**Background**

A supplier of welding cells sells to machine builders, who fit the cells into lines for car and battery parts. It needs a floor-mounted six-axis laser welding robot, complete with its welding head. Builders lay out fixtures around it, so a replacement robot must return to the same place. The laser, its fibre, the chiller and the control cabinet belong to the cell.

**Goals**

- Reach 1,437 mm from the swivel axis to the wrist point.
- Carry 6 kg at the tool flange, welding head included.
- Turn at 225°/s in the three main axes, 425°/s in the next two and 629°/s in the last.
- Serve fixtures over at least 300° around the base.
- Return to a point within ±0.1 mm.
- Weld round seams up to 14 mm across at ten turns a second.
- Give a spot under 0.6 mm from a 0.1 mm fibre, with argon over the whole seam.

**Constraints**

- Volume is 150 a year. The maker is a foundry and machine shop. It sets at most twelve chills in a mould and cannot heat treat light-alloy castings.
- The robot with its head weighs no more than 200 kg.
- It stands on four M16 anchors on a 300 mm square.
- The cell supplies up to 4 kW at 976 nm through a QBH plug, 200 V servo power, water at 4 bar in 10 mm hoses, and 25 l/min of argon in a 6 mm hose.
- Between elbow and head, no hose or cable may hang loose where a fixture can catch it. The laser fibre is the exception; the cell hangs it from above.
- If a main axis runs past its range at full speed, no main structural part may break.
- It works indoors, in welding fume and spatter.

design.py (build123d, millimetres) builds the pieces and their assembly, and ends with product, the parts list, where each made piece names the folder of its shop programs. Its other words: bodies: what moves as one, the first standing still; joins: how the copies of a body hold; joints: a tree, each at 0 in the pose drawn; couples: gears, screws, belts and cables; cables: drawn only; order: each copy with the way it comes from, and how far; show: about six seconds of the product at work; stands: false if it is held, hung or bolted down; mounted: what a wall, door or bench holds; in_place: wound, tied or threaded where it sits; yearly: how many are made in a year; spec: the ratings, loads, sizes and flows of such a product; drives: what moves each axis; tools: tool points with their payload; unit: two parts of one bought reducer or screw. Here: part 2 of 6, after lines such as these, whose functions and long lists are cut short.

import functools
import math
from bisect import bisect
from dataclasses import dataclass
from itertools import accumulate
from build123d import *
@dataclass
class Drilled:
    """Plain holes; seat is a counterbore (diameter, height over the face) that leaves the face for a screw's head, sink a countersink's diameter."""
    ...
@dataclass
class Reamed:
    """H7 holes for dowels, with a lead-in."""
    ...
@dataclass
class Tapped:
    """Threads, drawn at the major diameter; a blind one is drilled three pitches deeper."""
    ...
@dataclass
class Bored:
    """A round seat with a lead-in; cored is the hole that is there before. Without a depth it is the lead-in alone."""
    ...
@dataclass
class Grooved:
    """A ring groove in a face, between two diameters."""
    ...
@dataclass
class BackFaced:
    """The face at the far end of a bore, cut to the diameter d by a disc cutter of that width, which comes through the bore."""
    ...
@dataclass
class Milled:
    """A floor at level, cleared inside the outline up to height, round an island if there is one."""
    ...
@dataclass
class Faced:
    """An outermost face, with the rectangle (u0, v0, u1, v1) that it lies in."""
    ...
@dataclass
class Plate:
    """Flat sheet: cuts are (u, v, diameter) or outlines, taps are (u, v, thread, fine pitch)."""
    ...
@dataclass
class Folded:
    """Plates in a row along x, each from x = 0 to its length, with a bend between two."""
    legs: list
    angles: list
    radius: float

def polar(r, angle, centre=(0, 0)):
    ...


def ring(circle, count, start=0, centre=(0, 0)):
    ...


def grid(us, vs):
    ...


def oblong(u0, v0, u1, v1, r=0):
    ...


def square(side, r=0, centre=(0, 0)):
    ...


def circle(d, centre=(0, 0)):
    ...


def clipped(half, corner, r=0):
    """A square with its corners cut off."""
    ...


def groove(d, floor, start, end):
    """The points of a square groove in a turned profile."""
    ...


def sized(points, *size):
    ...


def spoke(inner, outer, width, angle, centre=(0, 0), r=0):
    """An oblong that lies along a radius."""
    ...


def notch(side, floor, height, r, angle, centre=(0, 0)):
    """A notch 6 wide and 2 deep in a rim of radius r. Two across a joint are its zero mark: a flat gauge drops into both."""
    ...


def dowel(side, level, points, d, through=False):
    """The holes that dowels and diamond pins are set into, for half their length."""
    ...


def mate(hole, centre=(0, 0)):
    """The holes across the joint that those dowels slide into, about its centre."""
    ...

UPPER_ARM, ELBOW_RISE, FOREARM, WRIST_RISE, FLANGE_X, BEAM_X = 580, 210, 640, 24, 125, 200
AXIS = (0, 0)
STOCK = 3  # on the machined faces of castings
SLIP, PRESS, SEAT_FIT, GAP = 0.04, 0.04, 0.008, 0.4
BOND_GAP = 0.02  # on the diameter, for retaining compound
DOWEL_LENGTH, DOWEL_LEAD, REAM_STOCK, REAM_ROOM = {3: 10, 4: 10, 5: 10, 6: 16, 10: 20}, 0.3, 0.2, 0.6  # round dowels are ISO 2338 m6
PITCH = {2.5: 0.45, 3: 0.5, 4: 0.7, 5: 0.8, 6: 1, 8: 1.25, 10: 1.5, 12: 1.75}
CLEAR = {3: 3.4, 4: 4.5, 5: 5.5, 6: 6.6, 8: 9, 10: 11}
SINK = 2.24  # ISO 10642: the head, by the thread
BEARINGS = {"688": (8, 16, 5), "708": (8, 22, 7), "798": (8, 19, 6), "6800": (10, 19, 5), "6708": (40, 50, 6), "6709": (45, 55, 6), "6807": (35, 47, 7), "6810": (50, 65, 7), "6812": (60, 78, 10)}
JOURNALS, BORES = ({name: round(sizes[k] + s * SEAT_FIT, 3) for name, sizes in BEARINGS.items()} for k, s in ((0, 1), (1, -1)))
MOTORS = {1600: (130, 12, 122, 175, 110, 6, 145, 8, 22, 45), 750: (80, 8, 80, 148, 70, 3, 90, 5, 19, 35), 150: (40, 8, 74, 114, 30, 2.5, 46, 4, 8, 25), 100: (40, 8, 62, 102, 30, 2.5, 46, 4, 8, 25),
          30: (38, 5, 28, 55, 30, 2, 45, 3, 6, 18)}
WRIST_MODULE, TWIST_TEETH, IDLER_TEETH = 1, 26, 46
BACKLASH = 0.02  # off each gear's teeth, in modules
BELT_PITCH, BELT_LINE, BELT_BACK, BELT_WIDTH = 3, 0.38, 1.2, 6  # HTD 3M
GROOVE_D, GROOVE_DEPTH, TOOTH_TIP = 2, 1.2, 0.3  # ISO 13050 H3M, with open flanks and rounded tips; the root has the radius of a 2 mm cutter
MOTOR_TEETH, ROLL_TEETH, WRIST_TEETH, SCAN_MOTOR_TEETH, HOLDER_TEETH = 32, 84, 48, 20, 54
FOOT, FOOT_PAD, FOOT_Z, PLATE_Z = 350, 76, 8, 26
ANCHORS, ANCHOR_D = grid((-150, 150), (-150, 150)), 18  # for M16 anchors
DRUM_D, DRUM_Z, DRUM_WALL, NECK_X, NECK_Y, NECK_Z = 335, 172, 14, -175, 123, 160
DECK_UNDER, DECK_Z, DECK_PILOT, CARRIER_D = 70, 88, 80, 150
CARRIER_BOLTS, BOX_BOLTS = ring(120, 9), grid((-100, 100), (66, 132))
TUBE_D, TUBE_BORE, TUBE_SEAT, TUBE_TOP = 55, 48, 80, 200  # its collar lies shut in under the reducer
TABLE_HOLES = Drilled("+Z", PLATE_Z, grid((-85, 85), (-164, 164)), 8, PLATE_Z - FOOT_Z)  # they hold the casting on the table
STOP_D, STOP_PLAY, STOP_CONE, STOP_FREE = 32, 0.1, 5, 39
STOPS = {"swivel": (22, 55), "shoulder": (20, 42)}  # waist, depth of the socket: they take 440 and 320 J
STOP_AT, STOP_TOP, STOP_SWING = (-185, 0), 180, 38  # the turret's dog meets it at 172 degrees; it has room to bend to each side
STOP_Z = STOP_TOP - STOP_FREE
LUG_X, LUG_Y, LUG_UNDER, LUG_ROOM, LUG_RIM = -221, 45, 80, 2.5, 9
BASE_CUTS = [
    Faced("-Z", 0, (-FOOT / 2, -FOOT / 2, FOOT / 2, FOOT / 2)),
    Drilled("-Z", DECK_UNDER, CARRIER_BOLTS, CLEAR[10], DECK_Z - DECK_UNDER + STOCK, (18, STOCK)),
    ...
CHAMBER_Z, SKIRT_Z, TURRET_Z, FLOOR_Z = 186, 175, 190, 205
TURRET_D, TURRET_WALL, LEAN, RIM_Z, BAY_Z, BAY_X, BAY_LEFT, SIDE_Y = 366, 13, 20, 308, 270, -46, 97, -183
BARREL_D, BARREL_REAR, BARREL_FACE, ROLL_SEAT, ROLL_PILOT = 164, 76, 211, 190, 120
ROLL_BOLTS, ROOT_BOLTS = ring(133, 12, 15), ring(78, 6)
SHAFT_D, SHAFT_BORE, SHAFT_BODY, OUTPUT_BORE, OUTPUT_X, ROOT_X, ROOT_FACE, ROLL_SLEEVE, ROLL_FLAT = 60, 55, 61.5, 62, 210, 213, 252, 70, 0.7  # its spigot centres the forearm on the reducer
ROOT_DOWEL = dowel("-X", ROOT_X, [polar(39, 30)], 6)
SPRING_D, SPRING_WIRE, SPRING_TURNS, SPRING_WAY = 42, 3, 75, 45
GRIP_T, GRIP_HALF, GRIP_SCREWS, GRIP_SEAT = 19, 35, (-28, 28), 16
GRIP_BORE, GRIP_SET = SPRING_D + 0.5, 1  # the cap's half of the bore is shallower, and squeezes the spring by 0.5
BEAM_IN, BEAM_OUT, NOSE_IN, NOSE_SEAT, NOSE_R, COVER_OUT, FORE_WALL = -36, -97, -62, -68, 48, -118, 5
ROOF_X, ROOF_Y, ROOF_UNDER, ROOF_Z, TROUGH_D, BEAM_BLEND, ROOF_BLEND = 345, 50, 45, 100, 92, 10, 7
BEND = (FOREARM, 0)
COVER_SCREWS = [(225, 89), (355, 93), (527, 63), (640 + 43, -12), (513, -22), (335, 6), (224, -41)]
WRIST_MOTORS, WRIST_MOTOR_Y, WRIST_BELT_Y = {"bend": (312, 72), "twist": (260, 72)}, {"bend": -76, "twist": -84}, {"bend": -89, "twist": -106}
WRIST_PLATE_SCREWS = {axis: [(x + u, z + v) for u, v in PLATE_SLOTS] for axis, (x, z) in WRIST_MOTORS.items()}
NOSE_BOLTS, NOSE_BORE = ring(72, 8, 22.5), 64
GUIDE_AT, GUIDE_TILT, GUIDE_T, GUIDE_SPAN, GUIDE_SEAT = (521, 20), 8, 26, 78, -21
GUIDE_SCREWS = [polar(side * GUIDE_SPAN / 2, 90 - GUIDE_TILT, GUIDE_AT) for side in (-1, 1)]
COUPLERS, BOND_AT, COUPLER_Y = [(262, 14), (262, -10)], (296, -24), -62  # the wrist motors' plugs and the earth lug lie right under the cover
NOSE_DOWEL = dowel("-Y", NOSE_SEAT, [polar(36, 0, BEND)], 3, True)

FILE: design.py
FOREARM_CUTS = [
    Faced("-Y", BEAM_OUT, (ROOT_X, -55, FOREARM + NOSE_R, ROOF_Z)),
    Tapped("-Y", BEAM_OUT, COVER_SCREWS, 3, 8),
    *[Milled("-Y", WRIST_MOTOR_Y[axis], oblong(x - 24, 25, x + 24, 50, 6), STOCK) for axis, (x, _) in WRIST_MOTORS.items()],
    *[Tapped("-Y", WRIST_MOTOR_Y[axis], WRIST_PLATE_SCREWS[axis], 4, 10) for axis in WRIST_MOTORS],
    Milled("-Y", NOSE_SEAT, circle(81, BEND), NOSE_SEAT - BEAM_OUT),
    Bored("-Y", NOSE_SEAT, BEND, NOSE_BORE, NOSE_IN - NOSE_SEAT, NOSE_BORE - 6, through=True),
    Tapped("-Y", NOSE_SEAT, [(FOREARM + u, v) for u, v in NOSE_BOLTS], 3, NOSE_IN - NOSE_SEAT, True),
    NOSE_DOWEL,
    *[Milled("-Y", COUPLER_Y, circle(20, p), STOCK) for p in (*COUPLERS, BOND_AT)],
    Tapped("-Y", COUPLER_Y, [*COUPLERS, BOND_AT], 4, 9),
    notch("+Y", NOSE_IN - 4, 4, 48.5, -90, BEND),
    Milled("+Y", BEAM_IN, oblong(496, -40, 548, 80, 10), STOCK),
    Tapped("+Y", BEAM_IN, GUIDE_SCREWS, 5, 11.5),
    Faced("-X", ROOT_X, (-84, -84, 84, 84)),
    Bored("-X", ROOT_X, AXIS, SHAFT_D, ROOT_FACE - ROOT_X, SHAFT_D - 6, through=True),
    Drilled("-X", ROOT_X, ROOT_BOLTS, CLEAR[6], ROOT_FACE - ROOT_X),
    BackFaced("-X", ROOT_FACE, AXIS, TROUGH_D + 1, 4, SHAFT_D),  # the seat of the root screws' washers and of the bush
    ROOT_DOWEL,
    notch("-X", ROOT_X + 6, 6 + STOCK, BARREL_D / 2, -45),
]
COVER_CUTS = [Faced("+Y", BEAM_OUT, (ROOT_X, -55, FOREARM + NOSE_R + 4, ROOF_Z)), Drilled("-Y", BEAM_OUT - 6, COVER_SCREWS, CLEAR[3], 6, (6.5, BEAM_OUT - 6 - COVER_OUT))]
GUIDE = [(BEAM_IN, -48), (-16, -48, 7), (-16, -33, 5.5), (33, -33, 30), (33, 33, 30), (-16, 33, 5.5), (-16, 48, 7), (BEAM_IN, 48)]
GUIDE_CUTS = [*[Bored(side, s * GUIDE_T / 2, AXIS, 52, GUIDE_T / 2, 0, False, 1, s < 0) for side, s in (("+X", 1), ("-X", -1))], Drilled("+Y", GUIDE_SEAT, [(0, side * GUIDE_SPAN / 2) for side in (-1, 1)], CLEAR[5], GUIDE_SEAT - BEAM_IN, (9.5, 20))]

# ---------------------------------------------------------------- wrist
TWIST = (0, WRIST_RISE)
WRIST_RIGHT, WRIST_FLOOR, WRIST_LEFT, WRIST_REAR, WRIST_FACE, WRIST_D, CAP_FACE = -55, -46, -36, 62, 93, 96, 118
WRIST_SIDE = [(-38, -47, 40), (60, -38, 30), (WRIST_FACE + STOCK, -20), (WRIST_FACE + STOCK, 58), (58, 60, 30), (-46, 32, 40)]
IDLER_AT = (WRIST_MODULE * (TWIST_TEETH + IDLER_TEETH) / 2, 0)
HYPOID_AT = (2 * IDLER_AT[0], 0)
WRIST_GEAR_Y, WRIST_BOLTS, CARTRIDGE_SCREWS = (-45, -38), ring(46, 6, 30), ring(40, 6, 30)
SHIM_T = 0.5  # one shim sets the hypoid pinion's depth and one the ring's backlash; each is chosen in steps of 0.02
CAP_BOLTS = [polar(46.5, a + b) for a in range(45, 360, 90) for b in (-5, 5)]
LUGS = [p for a in range(45, 360, 90) for p in ((*polar(44, a - 14), 0), (*polar(53, a - 10), 3), (*polar(53, a + 10), 3), (*polar(44, a + 14), 0))]
GEAR_COVER_SCREWS = [(-33, -4), (8, 33), (53, 30), (50, -30), (8, -35)]
GEAR_SEAT, REAR_TRACK, REAR_SEAL_D, REAR_LIP, REAR_FLOOR = 48.5, 48, 55, 63.5, 67.8  # the rear seal stands against a lip; its track is hardened, and lies below the ring gear's seat
TRACK_X, PINION_TIP = (WRIST_REAR + 1, 75), -21
WRIST_RIB, WRIST_BOSS = [(12, 42), (64, 52), (64, 64, 3), (12, 53, 3)], (42, -43)  # the boss has a thread for the user's clip
WRIST_LUG_Y, WRIST_GREASE, WRIST_DOWEL = 51, grid([77], (WRIST_RISE - 21, WRIST_RISE + 21)), dowel("-Y", WRIST_RIGHT, [(23, 0)], 4)
WRIST_CUTS = [
    Faced("-Y", WRIST_RIGHT, (-46, -50, WRIST_FACE + STOCK, 64)),
    Bored("-Y", WRIST_RIGHT, AXIS, 30, 3),
    WRIST_DOWEL,
    notch("-Y", WRIST_RIGHT + 5, 5 + STOCK, 43, -90),
    Bored("-Y", WRIST_RIGHT, HYPOID_AT, 30, WRIST_LEFT - 1 - WRIST_RIGHT),
    Bored("-Y", WRIST_LEFT - 1, HYPOID_AT, 13, PINION_TIP - 4 - WRIST_LEFT + 1, 0, False, 0),
    Bored("-Y", PINION_TIP - 4, HYPOID_AT, 12, 4.6, 0, False, 0),
    Tapped("-Y", WRIST_RIGHT, [(HYPOID_AT[0] + u, v) for u, v in CARTRIDGE_SCREWS], 3, 6),
    Milled("+Y", WRIST_LEFT, oblong(-56, -58, WRIST_REAR, 72, 10), STOCK),
    Milled("+Y", WRIST_FLOOR, circle(56), WRIST_LEFT - WRIST_FLOOR),
    Drilled("+Y", WRIST_FLOOR, [IDLER_AT], 7, WRIST_FLOOR - WRIST_RIGHT, (50, WRIST_LEFT - WRIST_FLOOR)),
    Bored("+Y", WRIST_FLOOR, AXIS, BORES["6800"], BEARINGS["6800"][2], lead=0.3),
    Drilled("+Y", WRIST_FLOOR - 5, [AXIS], 16, 1),
    Drilled("+Y", WRIST_FLOOR - 4.5, WRIST_BOLTS, CLEAR[4], 4.5, (8, 4.5)),
    Bored("+Y", WRIST_FLOOR, IDLER_AT, 8, WRIST_FLOOR - WRIST_RIGHT, lead=0.3, through=True),
    Tapped("+Y", WRIST_LEFT, GEAR_COVER_SCREWS, 3, 7),
    Tapped("+Y", WRIST_LEFT, [WRIST_BOSS], 5, 10),
    Tapped("+Y", WRIST_LUG_Y, WRIST_GREASE, 6, 23, True),
    Faced("+X", WRIST_FACE - SHIM_T, (WRIST_RIGHT, -24, 52, 76), STOCK + SHIM_T),
    Bored("+X", WRIST_FACE - SHIM_T, TWIST, 80, WRIST_FACE - SHIM_T - REAR_FLOOR, 74),
    Bored("+X", REAR_FLOOR, TWIST, REAR_SEAL_D, REAR_FLOOR - REAR_LIP, 42),
    Bored("+X", REAR_LIP, TWIST, REAR_TRACK + 2, REAR_LIP - WRIST_REAR, 42, False, 0, True),
    Tapped("+X", WRIST_FACE - SHIM_T, [(u, WRIST_RISE + v) for u, v in CAP_BOLTS], 4, 10),
]
GEAR_COVER = Plate(2, [(-37, -42, 30), (WRIST_REAR - 0.5, -35, 10), (WRIST_REAR - 0.5, 42, 10), (-40, 36, 30)], sized(GEAR_COVER_SCREWS, CLEAR[3]))
SEAL_BORE, SEAL_D, SEAL_T = 55, 63, 5  # the flange's lip seal
# The matched pair is clamped on both sides, which gives it its preload: the outer rings by a nut M67 x 1 in the cap, the inner rings by a nut M50 x 1 on the flange
CAP_SEAT, CAP_SHOULDER, CAP_STEP, CAP_THREAD, HUB_THREAD, RING_X = 97, 111, 112, 67, 50, 89
WRIST_CAP = [(CAP_THREAD, WRIST_FACE - 3, 0.5), (80 - SLIP, WRIST_FACE - 3, 0.5), (80 - SLIP, WRIST_FACE), (106, WRIST_FACE), (106, CAP_STEP), (84, CAP_STEP), (84, CAP_FACE, 2), (SEAL_D, CAP_FACE, 0.5),
             (SEAL_D, CAP_FACE - SEAL_T), (60, CAP_FACE - SEAL_T), (60, CAP_SHOULDER), (BORES["6810"], CAP_SHOULDER), (BORES["6810"], CAP_SEAT + 0.5), (CAP_THREAD - 1, CAP_SEAT + 0.5), (CAP_THREAD - 1, CAP_SEAT - 1), (CAP_THREAD, CAP_SEAT - 1)]
CAP_OUTLINE = [p for a in range(45, 360, 90) for p in ((*polar(46.5, a - 17), 5), (*polar(52.5, a - 10), 3), (*polar(52.5, a + 10), 3), (*polar(46.5, a + 17), 5), (*polar(52.5, a + 45), 40))]
WRIST_CAP_CUTS = [notch("+X", CAP_STEP + 0.5, CAP_FACE - CAP_STEP - 0.5, 42, 90), Milled("-X", CAP_STEP + 0.5, circle(108), CAP_STEP - WRIST_FACE + 0.5, CAP_OUTLINE), Drilled("-X", WRIST_FACE, CAP_BOLTS, CLEAR[4], CAP_STEP - WRIST_FACE)]
CAP_SHIM = Plate(SHIM_T, CAP_OUTLINE, [(*AXIS, 80.4), *sized(CAP_BOLTS, CLEAR[4])])
BEARING_NUT = [(58, CAP_SEAT - 6, 0.3), (CAP_THREAD, CAP_SEAT - 6, 0.6), (CAP_THREAD, CAP_SEAT - 1.5, 0.6), (64.5, CAP_SEAT - 1.5), (64.5, CAP_SEAT), (58, CAP_SEAT, 0.3)]
FLANGE_NUT = [(HUB_THREAD, CAP_SEAT - 7, 0.2), (56, CAP_SEAT - 7, 0.3), (56, CAP_SEAT - 1), (54, CAP_SEAT), (HUB_THREAD, CAP_SEAT, 0.2)]
BEARING_NUT_CUTS, FLANGE_NUT_CUTS = ([Milled("-X", CAP_SEAT - 4, spoke(inner, inner + 12, 6, a, AXIS, 2.9), 3) for a in range(0, 360, 90)] for inner in (19, 26.5))  # slots for the spanners
FLANGE_SCREWS, RING_PIN_X, TOOL_PILOT = ring(64, 4, 45), 84, 52
FLANGE = [(SPRING_WAY, WRIST_REAR - 1, 0.5), (REAR_TRACK - 1, WRIST_REAR - 1), (REAR_TRACK, TRACK_X[0]), (REAR_TRACK, TRACK_X[1]), (GEAR_SEAT, TRACK_X[1] + 1), (GEAR_SEAT, RING_X),
          (HUB_THREAD, RING_X, 0.5), *groove(HUB_THREAD, 48.6, CAP_SEAT - 1.5, CAP_SEAT + 0.5)[:3], (JOURNALS["6810"], CAP_SEAT + 0.5), (JOURNALS["6810"], CAP_SHOULDER),
          (SEAL_BORE, CAP_SHOULDER, 0.5), (SEAL_BORE, CAP_FACE + 1), (74, CAP_FACE + 1, 0.5), (74, FLANGE_X, 0.5), (TOOL_PILOT - SLIP, FLANGE_X), (TOOL_PILOT - SLIP, FLANGE_X + 3, 0.5), (SPRING_WAY, FLANGE_X + 3, 0.5)]
FLANGE_DOWEL, RING_PIN_HOLES = dowel("+X", FLANGE_X, [(-32, 0)], 4, True), [Drilled(side, s * GEAR_SEAT / 2, [(RING_PIN_X, 0)], 4, 2) for side, s in (("+Y", 1), ("-Y", -1))]
FLANGE_CUTS = [Tapped("+X", FLANGE_X, FLANGE_SCREWS, 4, FLANGE_X - CAP_FACE - 1, True), FLANGE_DOWEL, notch("+X", CAP_FACE + 0.5, FLANGE_X - CAP_FACE - 0.5, 37, 90), *RING_PIN_HOLES]
TWIST_GEAR_D, IDLER_D, BEND_SLEEVE, BEND_SLEEVE_END = WRIST_MODULE * (TWIST_TEETH + 2), WRIST_MODULE * (IDLER_TEETH + 2), 24, -99
BEND_SLEEVE_BORE = BEARINGS["6800"][1] + BOND_GAP  # the twist shaft's outer bearing slides in with retaining compound, so no press force passes the reducer
TWIST_SHAFT = [(0, -112), (JOURNALS["6800"], -112, 0.5), (JOURNALS["6800"], WRIST_FLOOR), (12.5, WRIST_FLOOR), (12.5, WRIST_GEAR_Y[0]), (TWIST_GEAR_D, WRIST_GEAR_Y[0], 0.3), (TWIST_GEAR_D, WRIST_GEAR_Y[1], 0.3), (0, WRIST_GEAR_Y[1])]
TWIST_FLAT, BEND_FLAT, FLAT_END = 4.6, 11.2, -102  # each pulley has two set screws, on two flats of its shaft
TWIST_FLATS = [Milled("+X", TWIST_FLAT, oblong(-114, -4, FLAT_END, 4), 1), Milled("+Z", TWIST_FLAT, oblong(-4, -114, 4, FLAT_END), 1)]
SMALL_SEAT, PINION_BORE = BORES["688"], BEARINGS["688"][0] - PRESS / 2
IDLER = [(13, WRIST_GEAR_Y[0]), (IDLER_D, WRIST_GEAR_Y[0], 0.3), (IDLER_D, WRIST_GEAR_Y[1], 0.3), (SMALL_SEAT, WRIST_GEAR_Y[1], 0.3), (SMALL_SEAT, WRIST_GEAR_Y[0] + 1), (13, WRIST_GEAR_Y[0] + 1)]
# The idler's stud is pressed in from behind. Its end screw draws its flange to the wall, and clamps the inner ring on a spacer
IDLER_RACE, IDLER_RING_D, IDLER_WASHER_T, IDLER_SEAT = (WRIST_GEAR_Y[0] + 1, WRIST_GEAR_Y[0] + 1 + BEARINGS["688"][2]), 10.5, 2.2, 8.03
IDLER_PIN = [(0, WRIST_RIGHT - 2), (12, WRIST_RIGHT - 2, 0.3), (12, WRIST_RIGHT), (IDLER_SEAT, WRIST_RIGHT), (IDLER_SEAT, WRIST_FLOOR - 1), (JOURNALS["688"], WRIST_FLOOR - 0.5), (JOURNALS["688"], IDLER_RACE[1] - 0.3, 0.4), (0, IDLER_RACE[1] - 0.3)]
IDLER_PIN_CUTS = [Tapped("+Y", IDLER_RACE[1] - 0.3, [AXIS], 3, 7)]
PINION_GEAR = [(PINION_BORE, WRIST_GEAR_Y[0] - 2, 0.3), (10.5, WRIST_GEAR_Y[0] - 2), (10.5, WRIST_GEAR_Y[0]), (TWIST_GEAR_D, WRIST_GEAR_Y[0], 0.3), (TWIST_GEAR_D, WRIST_GEAR_Y[1], 0.3), (PINION_BORE, WRIST_GEAR_Y[1], 0.3)]
# Two angular contact bearings stand back to back on the land. The spacer between them is ground shorter than the land, so the tail screw preloads them
CARTRIDGE_END, CARTRIDGE_SEAT, CARTRIDGE_LAND, CARTRIDGE_FACE, CARTRIDGE_FLANGE, PRELOAD = -88, -79, (-54, -73), WRIST_RIGHT - SHIM_T, WRIST_RIGHT - 3.5, 0.02
END_WASHER = (4.1, 11, 2)  # hardened; it covers the whole face of the inner ring
CARTRIDGE = [(BORES["798"], CARTRIDGE_END, 0.3), (21, CARTRIDGE_END, 0.3), (21, CARTRIDGE_FLANGE), (48, CARTRIDGE_FLANGE, 0.3), (48, CARTRIDGE_FACE), (30 - SLIP / 2, CARTRIDGE_FACE), (30 - SLIP / 2, -47, 0.5), (BORES["708"], -47, 0.3),
             (BORES["708"], CARTRIDGE_LAND[0]), (16.5, CARTRIDGE_LAND[0]), (16.5, CARTRIDGE_LAND[1]), (BORES["798"], CARTRIDGE_LAND[1])]
CARTRIDGE_CUTS = [Drilled("-Y", CARTRIDGE_FLANGE, CARTRIDGE_SCREWS, CLEAR[3], CARTRIDGE_FACE - CARTRIDGE_FLANGE, sink=3 * SINK)]  # the heads lie flush, to pass under the forearm's nose
CARTRIDGE_SHIM = Plate(SHIM_T, circle(47), [(*AXIS, 30.4), *sized(CARTRIDGE_SCREWS, CLEAR[3])])

# ---------------------------------------------------------------- head
HEAD_REAR, HEAD_FRONT, HEAD_CORNER, HEAD_Y, HEAD_Z, END_Z, EAR_X, EAR_Y, EAR_Z = 158, 239, 22, 41, 62, 70, 123, 21, 40
ADAPTER = clipped(GRIP_HALF + 1, 9)
FRONT_GRIP_X, ADAPTER_SEAT, HEAD_SEAT, HEAD_BOLTS = 142.5, 128.4, 182.5, grid((-31, 31), (-22, 22))
ADAPTER_DOWELS = dowel("+X", HEAD_REAR, grid([-10], (-30, 30)), 4)  # off the middle, so the head fits one way only
ADAPTER_CUTS = [
    Bored("-X", FLANGE_X, AXIS, TOOL_PILOT, 3.5, GRIP_BORE),
    mate(FLANGE_DOWEL),
    ADAPTER_DOWELS,
    Bored("+X", HEAD_REAR, AXIS, 52, 5.5, 0, False),
    Bored("+X", HEAD_REAR - 5.5, AXIS, GRIP_BORE, HEAD_REAR - 5.5 - FLANGE_X, 0, False, 0, True),
    Drilled("+X", ADAPTER_SEAT, FLANGE_SCREWS, CLEAR[4], ADAPTER_SEAT - FLANGE_X, (7.5, HEAD_REAR - ADAPTER_SEAT)),
    Tapped("+X", HEAD_REAR, [p for p in HEAD_BOLTS if p[0] < 0], 4, 9),
    Tapped("+X", HEAD_REAR, [p for p in HEAD_BOLTS if p[0] > 0], 4, 6, True),
    Milled("+Y", 0, oblong(FRONT_GRIP_X - 10, -50, FRONT_GRIP_X + 10, 50, 8), GRIP_HALF + 1),
    Tapped("+Y", 0, [(FRONT_GRIP_X, z) for z in GRIP_SCREWS], 4, 11),
]
BEAM_AT, SCAN_MOTOR = (BEAM_X, 0), (BEAM_X - 54.6, 0)  # the centre distance of the scan belt
TAKE_UP = 1.5  # the motor slides so far each way: in to drop its pulley into the belt, out to tension it
HEAD_PLAN = [(HEAD_REAR, -HEAD_Y), (HEAD_FRONT - HEAD_CORNER, -HEAD_Y, 2), (HEAD_FRONT, HEAD_CORNER - HEAD_Y, 2), (HEAD_FRONT, HEAD_Y - HEAD_CORNER, 2), (HEAD_FRONT - HEAD_CORNER, HEAD_Y, 2), (HEAD_REAR, HEAD_Y)]
END_PLAN = [(EAR_X, -EAR_Y, 4), (HEAD_REAR, -EAR_Y, 9), *HEAD_PLAN, (HEAD_REAR, EAR_Y, 9), (EAR_X, EAR_Y, 4)]
END_SCREWS, MOUNT_SCREWS, SCAN_MOTOR_SCREWS = grid((166, 213), (-36, 36)), ring(60, 4, 0, BEAM_AT), ring(MOTORS[30][6], 2, 45, SCAN_MOTOR)
END_DOWELS, RACE_SCREWS = dowel("+Z", HEAD_Z, grid([186], (-36, 36)), 3), ring(61, 2, 0, BEAM_AT)  # two screw heads hold each outer bearing down; the holder is caught in it between a shoulder and a snap ring
# The plates shift the beam 8.2 together. The water jacket's floor stops it down to 16, so its edge clears the lower holder, the air knife and the nozzle's tip.
SCAN_BELT_Z, OUTER_RACE_Z, INNER_RACE_Z, RACE_T, OPTIC_D, OPTIC_CLEAR, OPTIC_T, OPTIC_TILT = 56, 43, 5, 6, 34, 32, 16, 39
MOUNT_PILOT, HOLDER_NECK, BEAM_STOP = 40, 38, 16
# A rib on the holder runs in a groove of the end plate and touches nothing: this labyrinth keeps belt dust from the glass
MAZE_RIB, MAZE_GAP, MAZE_DEEP, MAZE_END = (42.4, 45.6), 0.4, 3, 0.6
SNAP_GROOVE, SNAP_RING = (43.8, 1.6), (48.4, 1.5)  # SW 45: the groove's diameter and width, the ring's outside and thickness
OPTIC_Z, OPTIC_RISE, OPTIC_THICK = 6, OPTIC_D / 2 * math.tan(math.radians(OPTIC_TILT)), OPTIC_T / math.cos(math.radians(OPTIC_TILT))
# The plate slides dry into the holder's bore. Low-outgassing silicone, injected into a groove round its middle, bonds it and swells as the warm holder does
OPTIC_BORE, BED_D, BED_Z = OPTIC_D + 0.1, OPTIC_D + 1.1, (35, 25)
BELT_ROOM = [(SCAN_MOTOR[0] - 14, -13, 10), (BEAM_X + 35, -38, 28), (BEAM_X + 35, 38, 28), (SCAN_MOTOR[0] - 14, 13, 10)]
SHIELD_R, SHIELD_LEG, BRACKET_X = 1.5, 16, 176
SHIELD_SET = SHIELD_R * math.tan(math.radians(22.5))
SHIELD_X = HEAD_FRONT - HEAD_CORNER - SHIELD_SET - SHIELD_LEG
SHIELD_SCREWS, BRACKET_SCREWS = grid([SHIELD_X + 6], (-38, 38)), grid([BRACKET_X + 5], (-32, 32))
SLOT_X, SLOT_Z, HEAD_CABLE_AT = HEAD_REAR + 14, 15, (HEAD_REAR + 7, 0)  # the lines leave the spring through a slot across the body

HEAD_EARTH = (-21.5, -10.5)  # the head cable's earth goes from the junction box to a lug on the slot's bare floor
HEAD_EARTH_WIRE = (SLOT_X - 3, HEAD_EARTH[1])
HEAD_CUTS = [
    *[cut for side, s in (("+Z", 1), ("-Z", -1)) for cut in (
        Milled(side, s * (OUTER_RACE_Z + RACE_T), BELT_ROOM, HEAD_Z - OUTER_RACE_Z - RACE_T),
        Bored(side, s * (OUTER_RACE_Z + RACE_T), BEAM_AT, BORES["6709"], RACE_T, lead=0.3),
        Bored(side, s * OUTER_RACE_Z, BEAM_AT, 52, OUTER_RACE_Z - INNER_RACE_Z - RACE_T, 0, False, 0),
        Bored(side, s * (INNER_RACE_Z + RACE_T), BEAM_AT, BORES["6708"], RACE_T + 0.5),
        Bored(side, s * (INNER_RACE_Z - 0.5), BEAM_AT, 46, INNER_RACE_Z - 0.5, 0, False, 0, s < 0),
        Tapped(side, s * (OUTER_RACE_Z + RACE_T), RACE_SCREWS, 4, 8),
        dowel(side, s * HEAD_Z, END_DOWELS.points, END_DOWELS.d),
        Tapped(side, s * HEAD_Z, END_SCREWS, 3, 8))],
    mate(ADAPTER_DOWELS),
    Milled("-X", HEAD_REAR, oblong(-62, -EAR_Z, 62, EAR_Z, 9), HEAD_REAR - EAR_X),
    Milled("-X", SLOT_X, oblong(-56, -SLOT_Z, 56, SLOT_Z, 9), SLOT_X - HEAD_REAR),
    Tapped("-X", SLOT_X, [HEAD_EARTH], 4, 6.5),
    Drilled("+X", HEAD_SEAT, HEAD_BOLTS, CLEAR[4], HEAD_SEAT - HEAD_REAR, (7.5, HEAD_FRONT - HEAD_SEAT)),
    *[Milled(side, s * (EAR_Y - 1.5), oblong(EAR_X + 6, z - 3, EAR_X + 26, z + 3, 2.9), 1.5) for side, s in (("+Y", 1), ("-Y", -1)) for z in (-EAR_Z - 5, EAR_Z + 5)],  # a recess in each side of the ears
    Tapped("+Y", HEAD_Y, SHIELD_SCREWS, 3, 7),
    Tapped("-Y", -HEAD_Y, SHIELD_SCREWS + BRACKET_SCREWS, 3, 7),
]
NUT_Z = HEAD_Z + 4  # the motor's nuts slide in pockets under the plate
END_CUTS = [
    Bored("+Z", END_Z, BEAM_AT, MOUNT_PILOT, 3.5),
    Bored("+Z", END_Z - 3.5, BEAM_AT, HOLDER_NECK + 2 * MAZE_GAP, END_Z - 3.5 - HEAD_Z, 0, False, 0, True),
    *[Milled("+Z", HEAD_Z - 0.5, spoke(-TAKE_UP - d / 2, TAKE_UP + d / 2, d, 0, p, d / 2 - 0.02), END_Z - HEAD_Z + 0.5) for p, d in zip([SCAN_MOTOR, *SCAN_MOTOR_SCREWS], (MOTORS[30][4] + 0.3, 3.7, 3.7))],
    Drilled("+Z", END_Z - 3.2, END_SCREWS, CLEAR[3], END_Z - HEAD_Z - 3.2, (6, 3.2)),
    Tapped("+Z", END_Z, MOUNT_SCREWS, 3, END_Z - HEAD_Z, True),
    Grooved("-Z", HEAD_Z, BEAM_AT, MAZE_RIB[0] - 2 * MAZE_GAP, MAZE_RIB[1] + 2 * MAZE_GAP, MAZE_DEEP),
    *[Milled("-Z", NUT_Z, spoke(-TAKE_UP - 3.4, TAKE_UP + 3.4, 5.8, 0, p, 1.9), NUT_Z - HEAD_Z) for p in SCAN_MOTOR_SCREWS],
    mate(END_DOWELS),
]
HOLDER_D = HOLDER_TEETH * BELT_PITCH / math.pi - 2 * BELT_LINE
MAZE_TOP, HOLDER_TOP = HEAD_Z + MAZE_DEEP - MAZE_END, END_Z - 3.5
HOLDER = [(OPTIC_CLEAR, INNER_RACE_Z - 1), (JOURNALS["6708"], INNER_RACE_Z - 1, 0.3), (JOURNALS["6708"], INNER_RACE_Z + RACE_T), (42, INNER_RACE_Z + RACE_T, 0.3), (42, OUTER_RACE_Z - 3.6), (JOURNALS["6709"], OUTER_RACE_Z - 3.6, 0.4),
          *groove(JOURNALS["6709"], SNAP_GROOVE[0], OUTER_RACE_Z - SNAP_GROOVE[1], OUTER_RACE_Z),
          (JOURNALS["6709"], OUTER_RACE_Z + RACE_T), (47.5, OUTER_RACE_Z + RACE_T), (47.5, SCAN_BELT_Z - 5), (53, SCAN_BELT_Z - 5), (53, SCAN_BELT_Z - 3.7), (HOLDER_D, SCAN_BELT_Z - 3.7), (HOLDER_D, SCAN_BELT_Z + 3.5),
          (MAZE_RIB[1], SCAN_BELT_Z + 3.5), (MAZE_RIB[1], MAZE_TOP, 0.2), (HOLDER_NECK, MAZE_TOP), (HOLDER_NECK, HOLDER_TOP, 0.5), (OPTIC_BORE, HOLDER_TOP, 0.5), *groove(OPTIC_BORE, BED_D, *BED_Z), (OPTIC_BORE, OPTIC_Z), (OPTIC_CLEAR, OPTIC_Z)]
HOLDER_CUTS = [Grooved("+Z", MAZE_TOP, AXIS, HOLDER_NECK, MAZE_RIB[0], MAZE_DEEP)]
JACKET_TOP, JACKET_BORE, JACKET_NECK, JACKET_STEP, WATER_Z, PORT_ANGLES, BARREL_TOP = 100, 38, 36, 86, 89.5, (15, -15), 180  # the lower seal is smaller, to pass the ports
LENS_D, LENS_CLEAR, LENS_RIM, LENS_SPACER, STACK_Z = 25.4, 21, 3, 13, 86.5  # a threaded ring and an O-ring hold the lenses up to the barrel's shoulder
LENS_BORE, LENS_THREAD, LENS_CORE, LENS_PITCH, LENS_RING_Z = 25.45, 26.3, 25.6, 0.635, STACK_Z - 1.5  # SM1, 1.035-40
FIBRE_PILOT, FIBRE_THREAD = (26, 3), (24, 9)  # diameter and length: the pilot centres the fibre on the lenses
LENSES = {"Focusing lens": (220, STACK_Z), "Collimating lens": (70, STACK_Z + LENS_SPACER + LENS_RIM)}  # focal length, height; the focus lies just past the nozzle's mouth, in the shield gas
JACKET = [(BEAM_STOP, END_Z - 3, 0.3), (MOUNT_PILOT - SLIP, END_Z - 3, 0.5), (MOUNT_PILOT - SLIP, END_Z), (67, END_Z, 0.5), (67, END_Z + 5, 0.5), (53, END_Z + 5), (53, JACKET_TOP, 4), (JACKET_BORE, JACKET_TOP, 1), (JACKET_BORE, JACKET_STEP + 1), (JACKET_NECK, JACKET_STEP - 1), (JACKET_NECK, END_Z + 2), (BEAM_STOP, END_Z + 2)]
JACKET_SET_Z, STACK_TOP, ORINGS = 78, STACK_Z + LENS_SPACER + 2 * LENS_RIM, {"Lower seal": (JACKET_NECK, 83), "Upper seal": (JACKET_BORE, 96)}  # four set screws stand 2 deep in a groove of the barrel
SEAL_GROOVES = [groove(d - SLIP, d - 2.3, z - 1, z + 1) for d, z in ORINGS.values()]
FIBRE_TOP, FIBRE_END = BARREL_TOP - FIBRE_PILOT[1] - 1, BARREL_TOP - FIBRE_PILOT[1] - FIBRE_THREAD[1] - 2
BARREL = [(LENS_THREAD, END_Z + 2.2, 0.3), (JACKET_NECK - SLIP, END_Z + 2.2, 0.5), *groove(JACKET_NECK - SLIP, JACKET_NECK - 4, JACKET_SET_Z - 2.1, JACKET_SET_Z + 2.1), *SEAL_GROOVES[0],
          (JACKET_NECK - SLIP, WATER_Z - 3), (32, WATER_Z - 3), (32, WATER_Z + 3), (JACKET_BORE - SLIP, WATER_Z + 3), *SEAL_GROOVES[1],
          (JACKET_BORE - SLIP, JACKET_TOP), (43, JACKET_TOP, 0.5), (43, 136), (41, 136), (41, 140), (43, 140), (43, 170, 1), (36, 170), (36, BARREL_TOP, 1), (FIBRE_PILOT[0], BARREL_TOP, 0.3), (FIBRE_PILOT[0], FIBRE_TOP), (FIBRE_THREAD[0], FIBRE_TOP, 0.3),
          (FIBRE_THREAD[0], FIBRE_END), (FIBRE_THREAD[0] - 1, FIBRE_END), (FIBRE_THREAD[0] - 1, STACK_TOP), (LENS_BORE, STACK_TOP), (LENS_BORE, STACK_Z), (LENS_CORE, LENS_RING_Z + 1), (LENS_THREAD, LENS_RING_Z + 1)]
WINDOW_Z, CONE_Z, TIP_Z, GAS_Z, GAS_ANGLE = 76, 107, 134, 88, 62
WINDOW_PANE, NOZZLE_THREAD, NOZZLE_NECK, NECK_SEAL_Z = 36, 42, 40.8, 80
# The air knife is a sleeve in the nozzle, fed with the shield gas. A ring of jets blows a third of it across the window, against the fume.
# The rest is spread evenly by a land, slows in the wide way behind the sleeve, and leaves the mouth round the beam as a calm stream that covers the weld
KNIFE_BORE, KNIFE_D, KNIFE_WAY, KNIFE_Z, MOUTH_D, MOUTH_Z = 29, 31.5, 34, (WINDOW_Z + 3.2, 83), 28, (124, 131)
KNIFE_LAND, LAND_Z, JET_D, JET_Z, JET_COUNT = KNIFE_WAY - 0.4, (GAS_Z + 4, GAS_Z + 6), 1.2, KNIFE_Z[1] + 2, 8
KNIFE_LIP, KNIFE_TIP = KNIFE_BORE + 0.6, MOUTH_Z[0] - 2
AIR_KNIFE = [(KNIFE_BORE, KNIFE_Z[0], 0.3), (WINDOW_PANE + 0.2 + PRESS, KNIFE_Z[0]), (WINDOW_PANE + 0.2 + PRESS, KNIFE_Z[1], 0.3), (KNIFE_D, KNIFE_Z[1]),
             (KNIFE_D, LAND_Z[0]), (KNIFE_LAND, LAND_Z[0]), (KNIFE_LAND, LAND_Z[1], 0.3), (KNIFE_D, LAND_Z[1]), (KNIFE_D, KNIFE_TIP - 4), (KNIFE_LIP, KNIFE_TIP), (KNIFE_BORE, KNIFE_TIP)]
WINDOW_HOLDER = [(OPTIC_CLEAR, END_Z - 3, 0.3), (MOUNT_PILOT - SLIP, END_Z - 3, 0.5), (MOUNT_PILOT - SLIP, END_Z), (67, END_Z, 0.5), (67, END_Z + 9, 0.5), (53, END_Z + 9), (53, CONE_Z, 0.5),
                 (NOZZLE_THREAD, CONE_Z, 0.6), (NOZZLE_THREAD, CONE_Z - 12), (NOZZLE_THREAD - 1, CONE_Z - 12), *groove(NOZZLE_THREAD - 1, NOZZLE_NECK + 2.4, NECK_SEAL_Z + 1, NECK_SEAL_Z - 1), (NOZZLE_THREAD - 1, WINDOW_Z), (OPTIC_CLEAR, WINDOW_Z)]
NOZZLE = [(WINDOW_PANE + 0.2, WINDOW_Z + 0.5, 0.2), (NOZZLE_NECK, WINDOW_Z + 0.5, 0.6), (NOZZLE_NECK, GAS_Z - 4), (38, GAS_Z - 4), (38, CONE_Z - 10), (NOZZLE_THREAD, CONE_Z - 10, 0.6), (NOZZLE_THREAD, CONE_Z - 2), (40, CONE_Z - 2), (40, CONE_Z), (56, CONE_Z),
          (56, CONE_Z + 2), (31, TIP_Z), (MOUTH_D, TIP_Z), (MOUTH_D, MOUTH_Z[1]), (KNIFE_WAY, MOUTH_Z[0]), (KNIFE_WAY, KNIFE_Z[1]), (WINDOW_PANE + 0.2, KNIFE_Z[1])]


def radial(angle, r):
    """The side of a round piece that looks along angle, r from its axis; u runs round it, v along z."""
    return Plane((*polar(r, angle), 0), (*polar(1, angle + 90), 0), (*polar(1, angle), 0))


MOUNT_HOLES = [(x - BEAM_X, y) for x, y in MOUNT_SCREWS]
PORT_R = 25.7  # a spot face, for the fitting's gasket
WATER_PORTS, GAS_PORT = [radial(a, PORT_R) for a in PORT_ANGLES], radial(-GAS_ANGLE, PORT_R)
PORT_CUTS = [[Drilled(side, 0, [(0, z)], 4.2, 0, (12, 0.8)), Tapped(side, 0, [(0, z)], 5, 8.5, True)] for side, z in (*[(port, WATER_Z) for port in WATER_PORTS], (GAS_PORT, GAS_Z))]
JACKET_CUTS = [Drilled("+Z", END_Z + 5, MOUNT_HOLES, CLEAR[3], 5), *[Tapped(radial(a, 26.5), 0, [(0, JACKET_SET_Z)], 4, 9, True) for a in range(45, 360, 90)]]
BARREL_CUTS = [Drilled(radial(a, 21.5), 0, [(0, 114)], 3, 3, through=False) for a in (90, 270)]  # for a pin spanner
WINDOW_HOLDER_CUTS = [Drilled("+Z", END_Z + 9, MOUNT_HOLES, CLEAR[3], 9)]
NOZZLE_CUTS = [Drilled(radial(a, 19), 0, [(0, GAS_Z)], 3, 4) for a in (0, 120, 240)]
AIR_KNIFE_CUTS = [Drilled(radial(a, KNIFE_D / 2), 0, [(0, JET_Z)], JET_D, 2) for a in range(0, 360, 360 // JET_COUNT)]
SHIELD_Z, SHIELD_FACET, BRACKET_Z, POINTER_SCREWS = 47, HEAD_CORNER * math.sqrt(2) - 2 * SHIELD_SET, 66, grid([18], (-40, -16))
SHIELD = Folded([Plate(1, oblong(0, -SHIELD_Z, length, SHIELD_Z), [(u, z, CLEAR[3]) for u in holes for _, z in SHIELD_SCREWS]) for length, holes in
                 ((SHIELD_LEG, [6]), (SHIELD_FACET, []), (2 * (HEAD_Y - HEAD_CORNER - SHIELD_SET), []), (SHIELD_FACET, []), (SHIELD_LEG, [SHIELD_LEG - 6]))], [45] * 4, SHIELD_R)
BRACKET_HOLES = grid((8, 22), (-54, -16, 0, 58))
JUNCTION, JUNCTION_Y, JUNCTION_SEAT = oblong(159, -50, 190, 50, 3), -72, 22  # the head cable ends in a box of plugs behind the bracket
BRACKET = Folded([Plate(2, oblong(0, -BRACKET_Z, 14, BRACKET_Z), [(5, z, CLEAR[3]) for _, z in BRACKET_SCREWS]), Plate(2, oblong(0, -BRACKET_Z, 24, BRACKET_Z)), Plate(2, oblong(0, -BRACKET_Z, 36, BRACKET_Z), sized(POINTER_SCREWS, CLEAR[3])),
                  Plate(2, oblong(0, -BRACKET_Z, 33, BRACKET_Z), sized(BRACKET_HOLES, 5))], [90, -90, -90], 2)


# ---------------------------------------------------------------- ways of modelling
WAYS = {"+X": (1, 0, 0), "-X": (-1, 0, 0), "+Y": (0, 1, 0), "-Y": (0, -1, 0), "+Z": (0, 0, 1), "-Z": (0, 0, -1)}
CUT, COMMON = Mode.SUBTRACT, Mode.INTERSECT
UP = (Align.CENTER, Align.CENTER, Align.MIN)


def way(side):
    return side.z_dir if isinstance(side, Plane) else Vector(WAYS[side])


def sheet(side, level):
    """The plane that a side's points are drawn on."""
    if isinstance(side, Plane):
        return side.offset(level)
    return {"X": Plane.YZ.offset(level), "Y": Plane.XZ.offset(-level), "Z": Plane.XY.offset(level)}[side[-1]]


def at(side, level, point=AXIS, turn=0):
    """The place on a face, with z pointing out of it."""
    plane = sheet(side, level)
    return Plane(plane.from_local_coords((*point[:2], 0)), plane.x_dir, way(side)).location * Rot(0, 0, turn)


def sketch(points):
    """An outline with rounded corners."""
    corners = []
    for k, p in enumerate(points):
        here, r = Vector(p[:2]), p[2] if len(p) > 2 else 0
        back, on = ((Vector(q[:2]) - here).normalized() for q in (points[k - 1], points[(k + 1) % len(points)]))
        half = math.radians(back.get_angle(on)) / 2
        corners.append((here + back * (r / math.tan(half)), here + (back + on).normalized() * (r / math.sin(half) - r), here + on * (r / math.tan(half))) if r else (here, None, here))
    edges = []
    for (a, middle, b), (following, _, _) in zip(corners, corners[1:] + corners[:1]):
        if middle is not None:
            edges.append(Edge.make_three_point_arc(a, middle, b))
        if (following - b).length > 1e-6:
            edges.append(Edge.make_line(b, following))
    face = Face(Wire(edges))
    return face if face.normal_at().Z > 0 else -face


def prism(outline, axis, start, end, mode=Mode.ADD, taper=0, edge=0):
    """An extrusion from start to end; edge rounds its far rim."""
    plane = sheet(axis, start)
    along = way(axis if isinstance(axis, Plane) else "+" + axis) * math.copysign(1, end - start)
    face = plane * sketch(outline)
    with BuildPart() as solid:
        extrude(face if face.normal_at().dot(along) > 0 else -face, abs(end - start), taper=taper)
        if edge:
            fillet(solid.faces().sort_by(Axis((0, 0, 0), along))[-1].edges(), edge)
    add(solid.part, mode=mode)


def block(x0, x1, y0, y1, z0, z1, r=0, mode=Mode.ADD):
    """A box with all its edges rounded."""
    with BuildPart() as solid:
        with Locations(((x0 + x1) / 2, (y0 + y1) / 2, (z0 + z1) / 2)):
            Box(abs(x1 - x0), abs(y1 - y0), abs(z1 - z0))
        if r:
            fillet(solid.edges(), r)
    add(solid.part, mode=mode)


def rounds(axis, points, d, start, end, mode=Mode.ADD, far=None):
    """Cylinders at points, or cones that end with the diameter far."""
    side = axis if isinstance(axis, Plane) else "-+"[end > start] + axis
    with Locations(*[at(side, start, p) for p in points]):
        if far is None:
            Cylinder(d / 2, abs(end - start), align=UP, mode=mode)
        else:
            Cone(d / 2, far / 2, abs(end - start), align=UP, mode=mode)


def chamfered(profile):
    """A turned profile as (radius, place), with its chamfers."""
    points = []
    for k, p in enumerate(profile):
        here = Vector(p[0] / 2, p[1])
        near = [Vector(q[0] / 2, q[1]) for q in (profile[k - 1], profile[(k + 1) % len(profile)])]
        points += [here + (q - here).normalized() * p[2] for q in near] if len(p) > 2 else [here]
    return [(p.X, p.Y) for p in points]


def turned(profile, axis, point=AXIS, mode=Mode.ADD):
    place = at("+" + axis, 0, point)
    revolve(place * (Plane.XZ * sketch(chamfered(profile))), Axis(place.position, way("+" + axis)), mode=mode)


def pitch(tapped):
    return tapped.fine or PITCH[tapped.m]


def tip(d):
    """The height of a 140 degree drill point."""
    return d / 2 * math.tan(math.radians(20))


def machine(cuts):
    """Takes the machined features off the part."""
    tools = []
    for cut in cuts:
        if isinstance(cut, (Faced, Milled)):
            face = sketch(cut.outline if isinstance(cut, Milled) else oblong(cut.area[0] - 4, cut.area[1] - 4, cut.area[2] + 4, cut.area[3] + 4))
            if isinstance(cut, Milled) and cut.island:
                face = face - sketch(cut.island)
            tools.append(Solid.extrude(sheet(cut.side, cut.level) * face.face(), way(cut.side) * (cut.height + 0.5)))
            continue
        if isinstance(cut, (Grooved, BackFaced)):
            inner, outer, depth = (cut.inner, cut.outer, cut.depth) if isinstance(cut, Grooved) else (0, cut.d, cut.width)
            tools.append(Solid.revolve(Plane.XZ * sketch(oblong(inner / 2, -depth, outer / 2, 0)), 360, Axis.Z).moved(at(cut.side, cut.level, cut.at)))
            continue
        end = -cut.depth - 0.5 * cut.through
        if isinstance(cut, Bored):
            end = end or -1
            profile = [(0, end), (cut.d, end), *([(cut.d, -cut.lead), (cut.d + 2 * cut.lead + 0.4, 0.2)] if cut.lead else [(cut.d, 0.5)]), (0, 0.2 if cut.lead else 0.5)]
        elif isinstance(cut, Tapped):
            core, end, floor = cut.m - pitch(cut), -cut.depth - 2 * cut.through * pitch(cut), -cut.depth - (3 + cut.through) * pitch(cut)
            profile = [(0, floor - tip(core)), (core, floor), (core, end), (cut.m, end), (cut.m, 0.2), (0, 0.2)]
        elif isinstance(cut, Reamed):
            core, floor = cut.d - REAM_STOCK, end - REAM_ROOM
            profile = [(0, floor - tip(core)), (core, floor), (core, end), (cut.d, end), (cut.d, -DOWEL_LEAD), (cut.d + 2 * DOWEL_LEAD + 0.4, 0.2), (0, 0.2)]
        elif cut.sink:
            profile = [(0, end), (cut.d, end), (cut.d, (cut.d - cut.sink) / 2), (cut.sink + 0.4, 0.2), (0, 0.2)]
        else:
            profile = [(0, end - tip(cut.d) * (not cut.through)), (cut.d, end), *([(cut.d, 0), (cut.seat[0], 0), (cut.seat[0], cut.seat[1] + 0.5), (0, cut.seat[1] + 0.5)] if cut.seat else [(cut.d, 0.2), (0, 0.2)])]
        tool = Solid.revolve(Plane.XZ * sketch(chamfered(profile)), 360, Axis.Z)
        tools += [tool.moved(at(cut.side, cut.level, p)) for p in ([cut.at] if isinstance(cut, Bored) else cut.points)]
    if tools:
        add(tools, mode=CUT)


def blank(plate, taps=True):
    """A plate's face, with its cuts."""
    holes = [sketch(c) if isinstance(c, list) else Face(Wire.make_circle(c[2] / 2, Plane((c[0], c[1], 0)))) for c in [*plate.cuts, *(plate.taps if taps else ())]]
    return Face(sketch(plate.outline).outer_wire(), [h.outer_wire() for h in holes])


def leg_planes(folded):
    """Where each leg's underside lies, and the line that each bend turns about."""
    plane, out = Plane.XY, []
    for leg, angle in zip(folded.legs, [*folded.angles, 0]):
        hinge = Axis(plane.from_local_coords((leg.outline[1][0], 0, leg.t + folded.radius if angle > 0 else -folded.radius)), plane.y_dir * -math.copysign(1, angle))
        out.append((plane, hinge))
        plane = Plane(Vertex(plane.from_local_coords((leg.outline[1][0], 0, 0))).rotate(hinge, abs(angle)).center(), plane.x_dir.rotate(Axis((0, 0, 0), hinge.direction), abs(angle)), plane.z_dir.rotate(Axis((0, 0, 0), hinge.direction), abs(angle)))
    return out


def fold(folded):
    for leg, (plane, hinge), angle in zip(folded.legs, leg_planes(folded), [*folded.angles, 0]):
        extrude(plane * blank(leg), leg.t, dir=plane.z_dir)
        if angle:
            x, half = leg.outline[2][:2]
            revolve(plane * (Plane.YZ.offset(x) * sketch(oblong(-half, 0, half, leg.t))), hinge, abs(angle))


def hob(module, teeth, axis, start, end):
    """Cuts involute gaps, with a tooth on the x axis."""
    r, angle = module * teeth / 2, math.radians(20)
    base, root, top = r * math.cos(angle), r - 1.25 * module, r + 1.2 * module
    involute = lambda q: math.tan(a := math.acos(min(base / q, 1))) - a
    half = lambda q: math.degrees((math.pi / 2 + BACKLASH) * module / (2 * r) - involute(r) + involute(q))
    low = root + 0.35 * module
    flank = lambda s: [Vector(polar(q, s * half(q))) for q in (low + (top - low) * k / 4 for k in range(5))]
    heel = lambda s: Vector(polar(root, s * 0.25 * half(low)))
    a, b = flank(-1), flank(1)
    gap = Face(Wire([Edge.make_spline(a), Edge.make_line(a[-1], b[-1]), Edge.make_spline(b), Edge.make_three_point_arc(b[0], (heel(1) + heel(-1)) / 2, a[0])]))
    with Locations(*[at("+" + axis, start - 0.5, AXIS, 360 * (k + 0.5) / teeth) for k in range(teeth)]):
        add(Solid.extrude(gap, (0, 0, end - start + 1)), mode=CUT)


def pulley_d(teeth):
    return teeth * BELT_PITCH / math.pi - 2 * BELT_LINE


def groove_circle(teeth):
    return pulley_d(teeth) - 2 * GROOVE_DEPTH + GROOVE_D


def tooth_tip(teeth):
    """The centre of the tip radius beside a groove on the x axis. It touches the groove's root, and just breaks the rim."""
    root, tip, apart = groove_circle(teeth) / 2, pulley_d(teeth) / 2 - TOOTH_TIP + 0.01, GROOVE_D / 2 + TOOTH_TIP
    return polar(tip, math.degrees(math.acos((root ** 2 + tip ** 2 - apart ** 2) / (2 * root * tip))))


def grooves(teeth, axis, middle, width=BELT_WIDTH + 1):
    """Cuts a toothed pulley's grooves."""
    root, tip = Vector(groove_circle(teeth) / 2, 0), Vector(tooth_tip(teeth))
    inward, outward = (root - tip).normalized(), tip.normalized()
    flank, shoulder, crest, air = (tip + v for v in (inward * TOOTH_TIP, (inward + outward).normalized() * TOOTH_TIP, outward * TOOTH_TIP, outward))
    other = lambda p: Vector(p.X, -p.Y)
    gap = Face(Wire([Edge.make_three_point_arc(other(flank), root - Vector(GROOVE_D / 2, 0), flank), Edge.make_three_point_arc(flank, shoulder, crest), *Wire.make_polygon([crest, air, other(air), other(crest)], False).edges(),
                     Edge.make_three_point_arc(other(crest), other(shoulder), other(flank))]))
    with Locations(*[at("+" + axis, middle - width / 2, AXIS, 360 * k / teeth) for k in range(teeth)]):
        add(Solid.extrude(gap, (0, 0, width)), mode=CUT)


def section(x, y0, y1, high, power, slope=math.tan(math.radians(2))):
    """A D-shaped outline across X: y0 to y1 on its flat side, with draft. power: 2 is an ellipse, 8 nearly square."""
    y, half, lean = (y0 + y1) / 2, (y1 - y0) / 2, slope * high
    turns = [k * math.pi / 400 for k in range(401)]
    rise = [abs(math.sin(t)) ** (2 / power) if 0 < k < 400 else 0 for k, t in enumerate(turns)]
    fine = [Vector(x, y + (half - lean * r) * math.copysign(abs(math.cos(t)) ** (2 / power), math.cos(t)), high * r) for t, r in zip(turns, rise)]
    run = [0, *accumulate((b - a).length for a, b in zip(fine, fine[1:]))]
    spots = [(bisect(run, s := run[-1] * k / 20) - 1, s) for k in range(1, 20)]
    points = [fine[0], *(fine[i] + (fine[i + 1] - fine[i]) * ((s - run[i]) / (run[i + 1] - run[i])) for i, s in spots), fine[-1]]
    ways = [Vector(0, -lean, w * high).normalized() * (run[-1] / 20) for w in (1, -1)]
    return Wire([Edge.make_spline(points, ways, parameters=list(range(21)), scale=False), Edge.make_line(points[-1], points[0])])


def even(rows, count=36):
    """Rows at even steps, on curves that pass through the given ones and never overshoot them."""
    steps = [math.hypot(b[0] - a[0], max(abs(v - u) for u, v in zip(a[1:4], b[1:4]))) for a, b in zip(rows, rows[1:])]
    rates = [[(v - u) / h for u, v in zip(a, b)] for a, b, h in zip(rows, rows[1:], steps)]
    slopes = [rates[0], *([2 * p * q / (p + q) if p * q > 0 else 0 for p, q in zip(a, b)] for a, b in zip(rates, rates[1:])), rates[-1]]
    out = []
    for i in range(count):
        s, k = i * sum(steps) / (count - 1), 0
        while k < len(steps) - 1 and s > steps[k]:
            s, k = s - steps[k], k + 1
        t, h = s / steps[k], steps[k]
        out.append([(1 + 2 * t) * (1 - t) ** 2 * a + t * (1 - t) ** 2 * h * p + t * t * (3 - 2 * t) * b + t * t * (t - 1) * h * q for a, b, p, q in zip(rows[k], rows[k + 1], slopes[k], slopes[k + 1])])
    return out


def arm_body(rows, flat, count):
    """A smooth solid along the upper arm, with its flat side at y = flat."""
    plane = Plane((0, flat, 0), (0, 0, 1), (0, -1, 0))
    return Solid.make_loft([plane * section(z, -x1, -x0, high, power) for z, x0, x1, high, power in even(rows, count)])


def leaning(d, z0, z1):
    """The turret's drum, which leans forward as it rises."""
    shift = lambda z: (z - TURRET_Z) * math.tan(math.radians(LEAN))
    return Solid.extrude(Face(Wire.make_circle(d / 2, Plane((shift(z0), 0, z0)))), (shift(z1) - shift(z0), 0, z1 - z0))


# ---------------------------------------------------------------- castings, as poured and as machined
@functools.cache
def base_casting():
    with BuildPart() as room:  # the cable way under the deck and through the neck
        block(NECK_X - 20, -60, 14 - NECK_Y, NECK_Y - 14, PLATE_Z, NECK_Z - 12, 8)
        rounds("Z", [AXIS], DRUM_D - 4, DECK_UNDER - STOCK, DRUM_Z, CUT)
        rounds("X", BOX_BOLTS, 26, NECK_X - 30, NECK_X + 26, CUT)
        prism(circle(DRUM_D - 2 * DRUM_WALL), "Z", -10, DECK_UNDER - STOCK, edge=8)
    with BuildPart() as p:
        prism(square(FOOT, 22), "Z", FOOT_Z, PLATE_Z, taper=2, edge=3)
        for x, y in ANCHORS:
            prism(square(FOOT_PAD, 21, (math.copysign(FOOT - FOOT_PAD - 1, x) / 2, math.copysign(FOOT - FOOT_PAD - 1, y) / 2)), "Z", FOOT_Z, -STOCK, taper=3)
        turned([(0, PLATE_Z - 1), (DRUM_D + 9, PLATE_Z - 1), (DRUM_D + 2, PLATE_Z + 3), (DRUM_D, PLATE_Z + 8), (DRUM_D - 5, DRUM_Z, 2), (0, DRUM_Z)], "Z")
        prism(oblong(NECK_X - 5, -NECK_Y - 1, -80, NECK_Y + 1, 4), "Z", FOOT_Z, NECK_Z, taper=1, edge=3)
        for y in (-1, 1):
            prism(oblong(3, y * 160 - 11, 17, y * 160 + 11, 6), "Z", PLATE_Z - 1, DRUM_Z - 3, taper=1)
        prism(circle(DRUM_D - 2 * DRUM_WALL - 4), "Z", DRUM_Z, DECK_Z - 4, CUT, taper=2, edge=8)
        rounds("Z", [AXIS], CARRIER_D + 14, DECK_Z - 5, DECK_Z + STOCK, far=CARRIER_D + 10)
        add(room.part, mode=CUT)
        block(NECK_X - STOCK, -153, -LUG_Y - LUG_RIM, LUG_Y + LUG_RIM, LUG_UNDER - LUG_RIM, NECK_Z - 4)  # the root of the stop's lug
        prism([(LUG_X, -LUG_Y, 8), (NECK_X, -LUG_Y), (NECK_X, LUG_Y), (LUG_X, LUG_Y, 8)], "Z", LUG_UNDER, STOP_Z)
        prism(oblong(LUG_X, -STOP_SWING, -DRUM_D / 2 + 1, STOP_SWING, 4), "Z", STOP_Z, NECK_Z + 1, CUT)
        rounds("Z", [STOP_AT], STOP_D - 2 * STOCK, STOP_Z, STOP_Z - STOPS["swivel"][1] + STOCK, CUT)
        rounds("Z", [AXIS], TUBE_BORE, 60, 100, CUT)
    return p.part


def make_base():
    with BuildPart() as p:
        add(base_casting())
        machine([TABLE_HOLES, *BASE_CUTS])
    return p.part
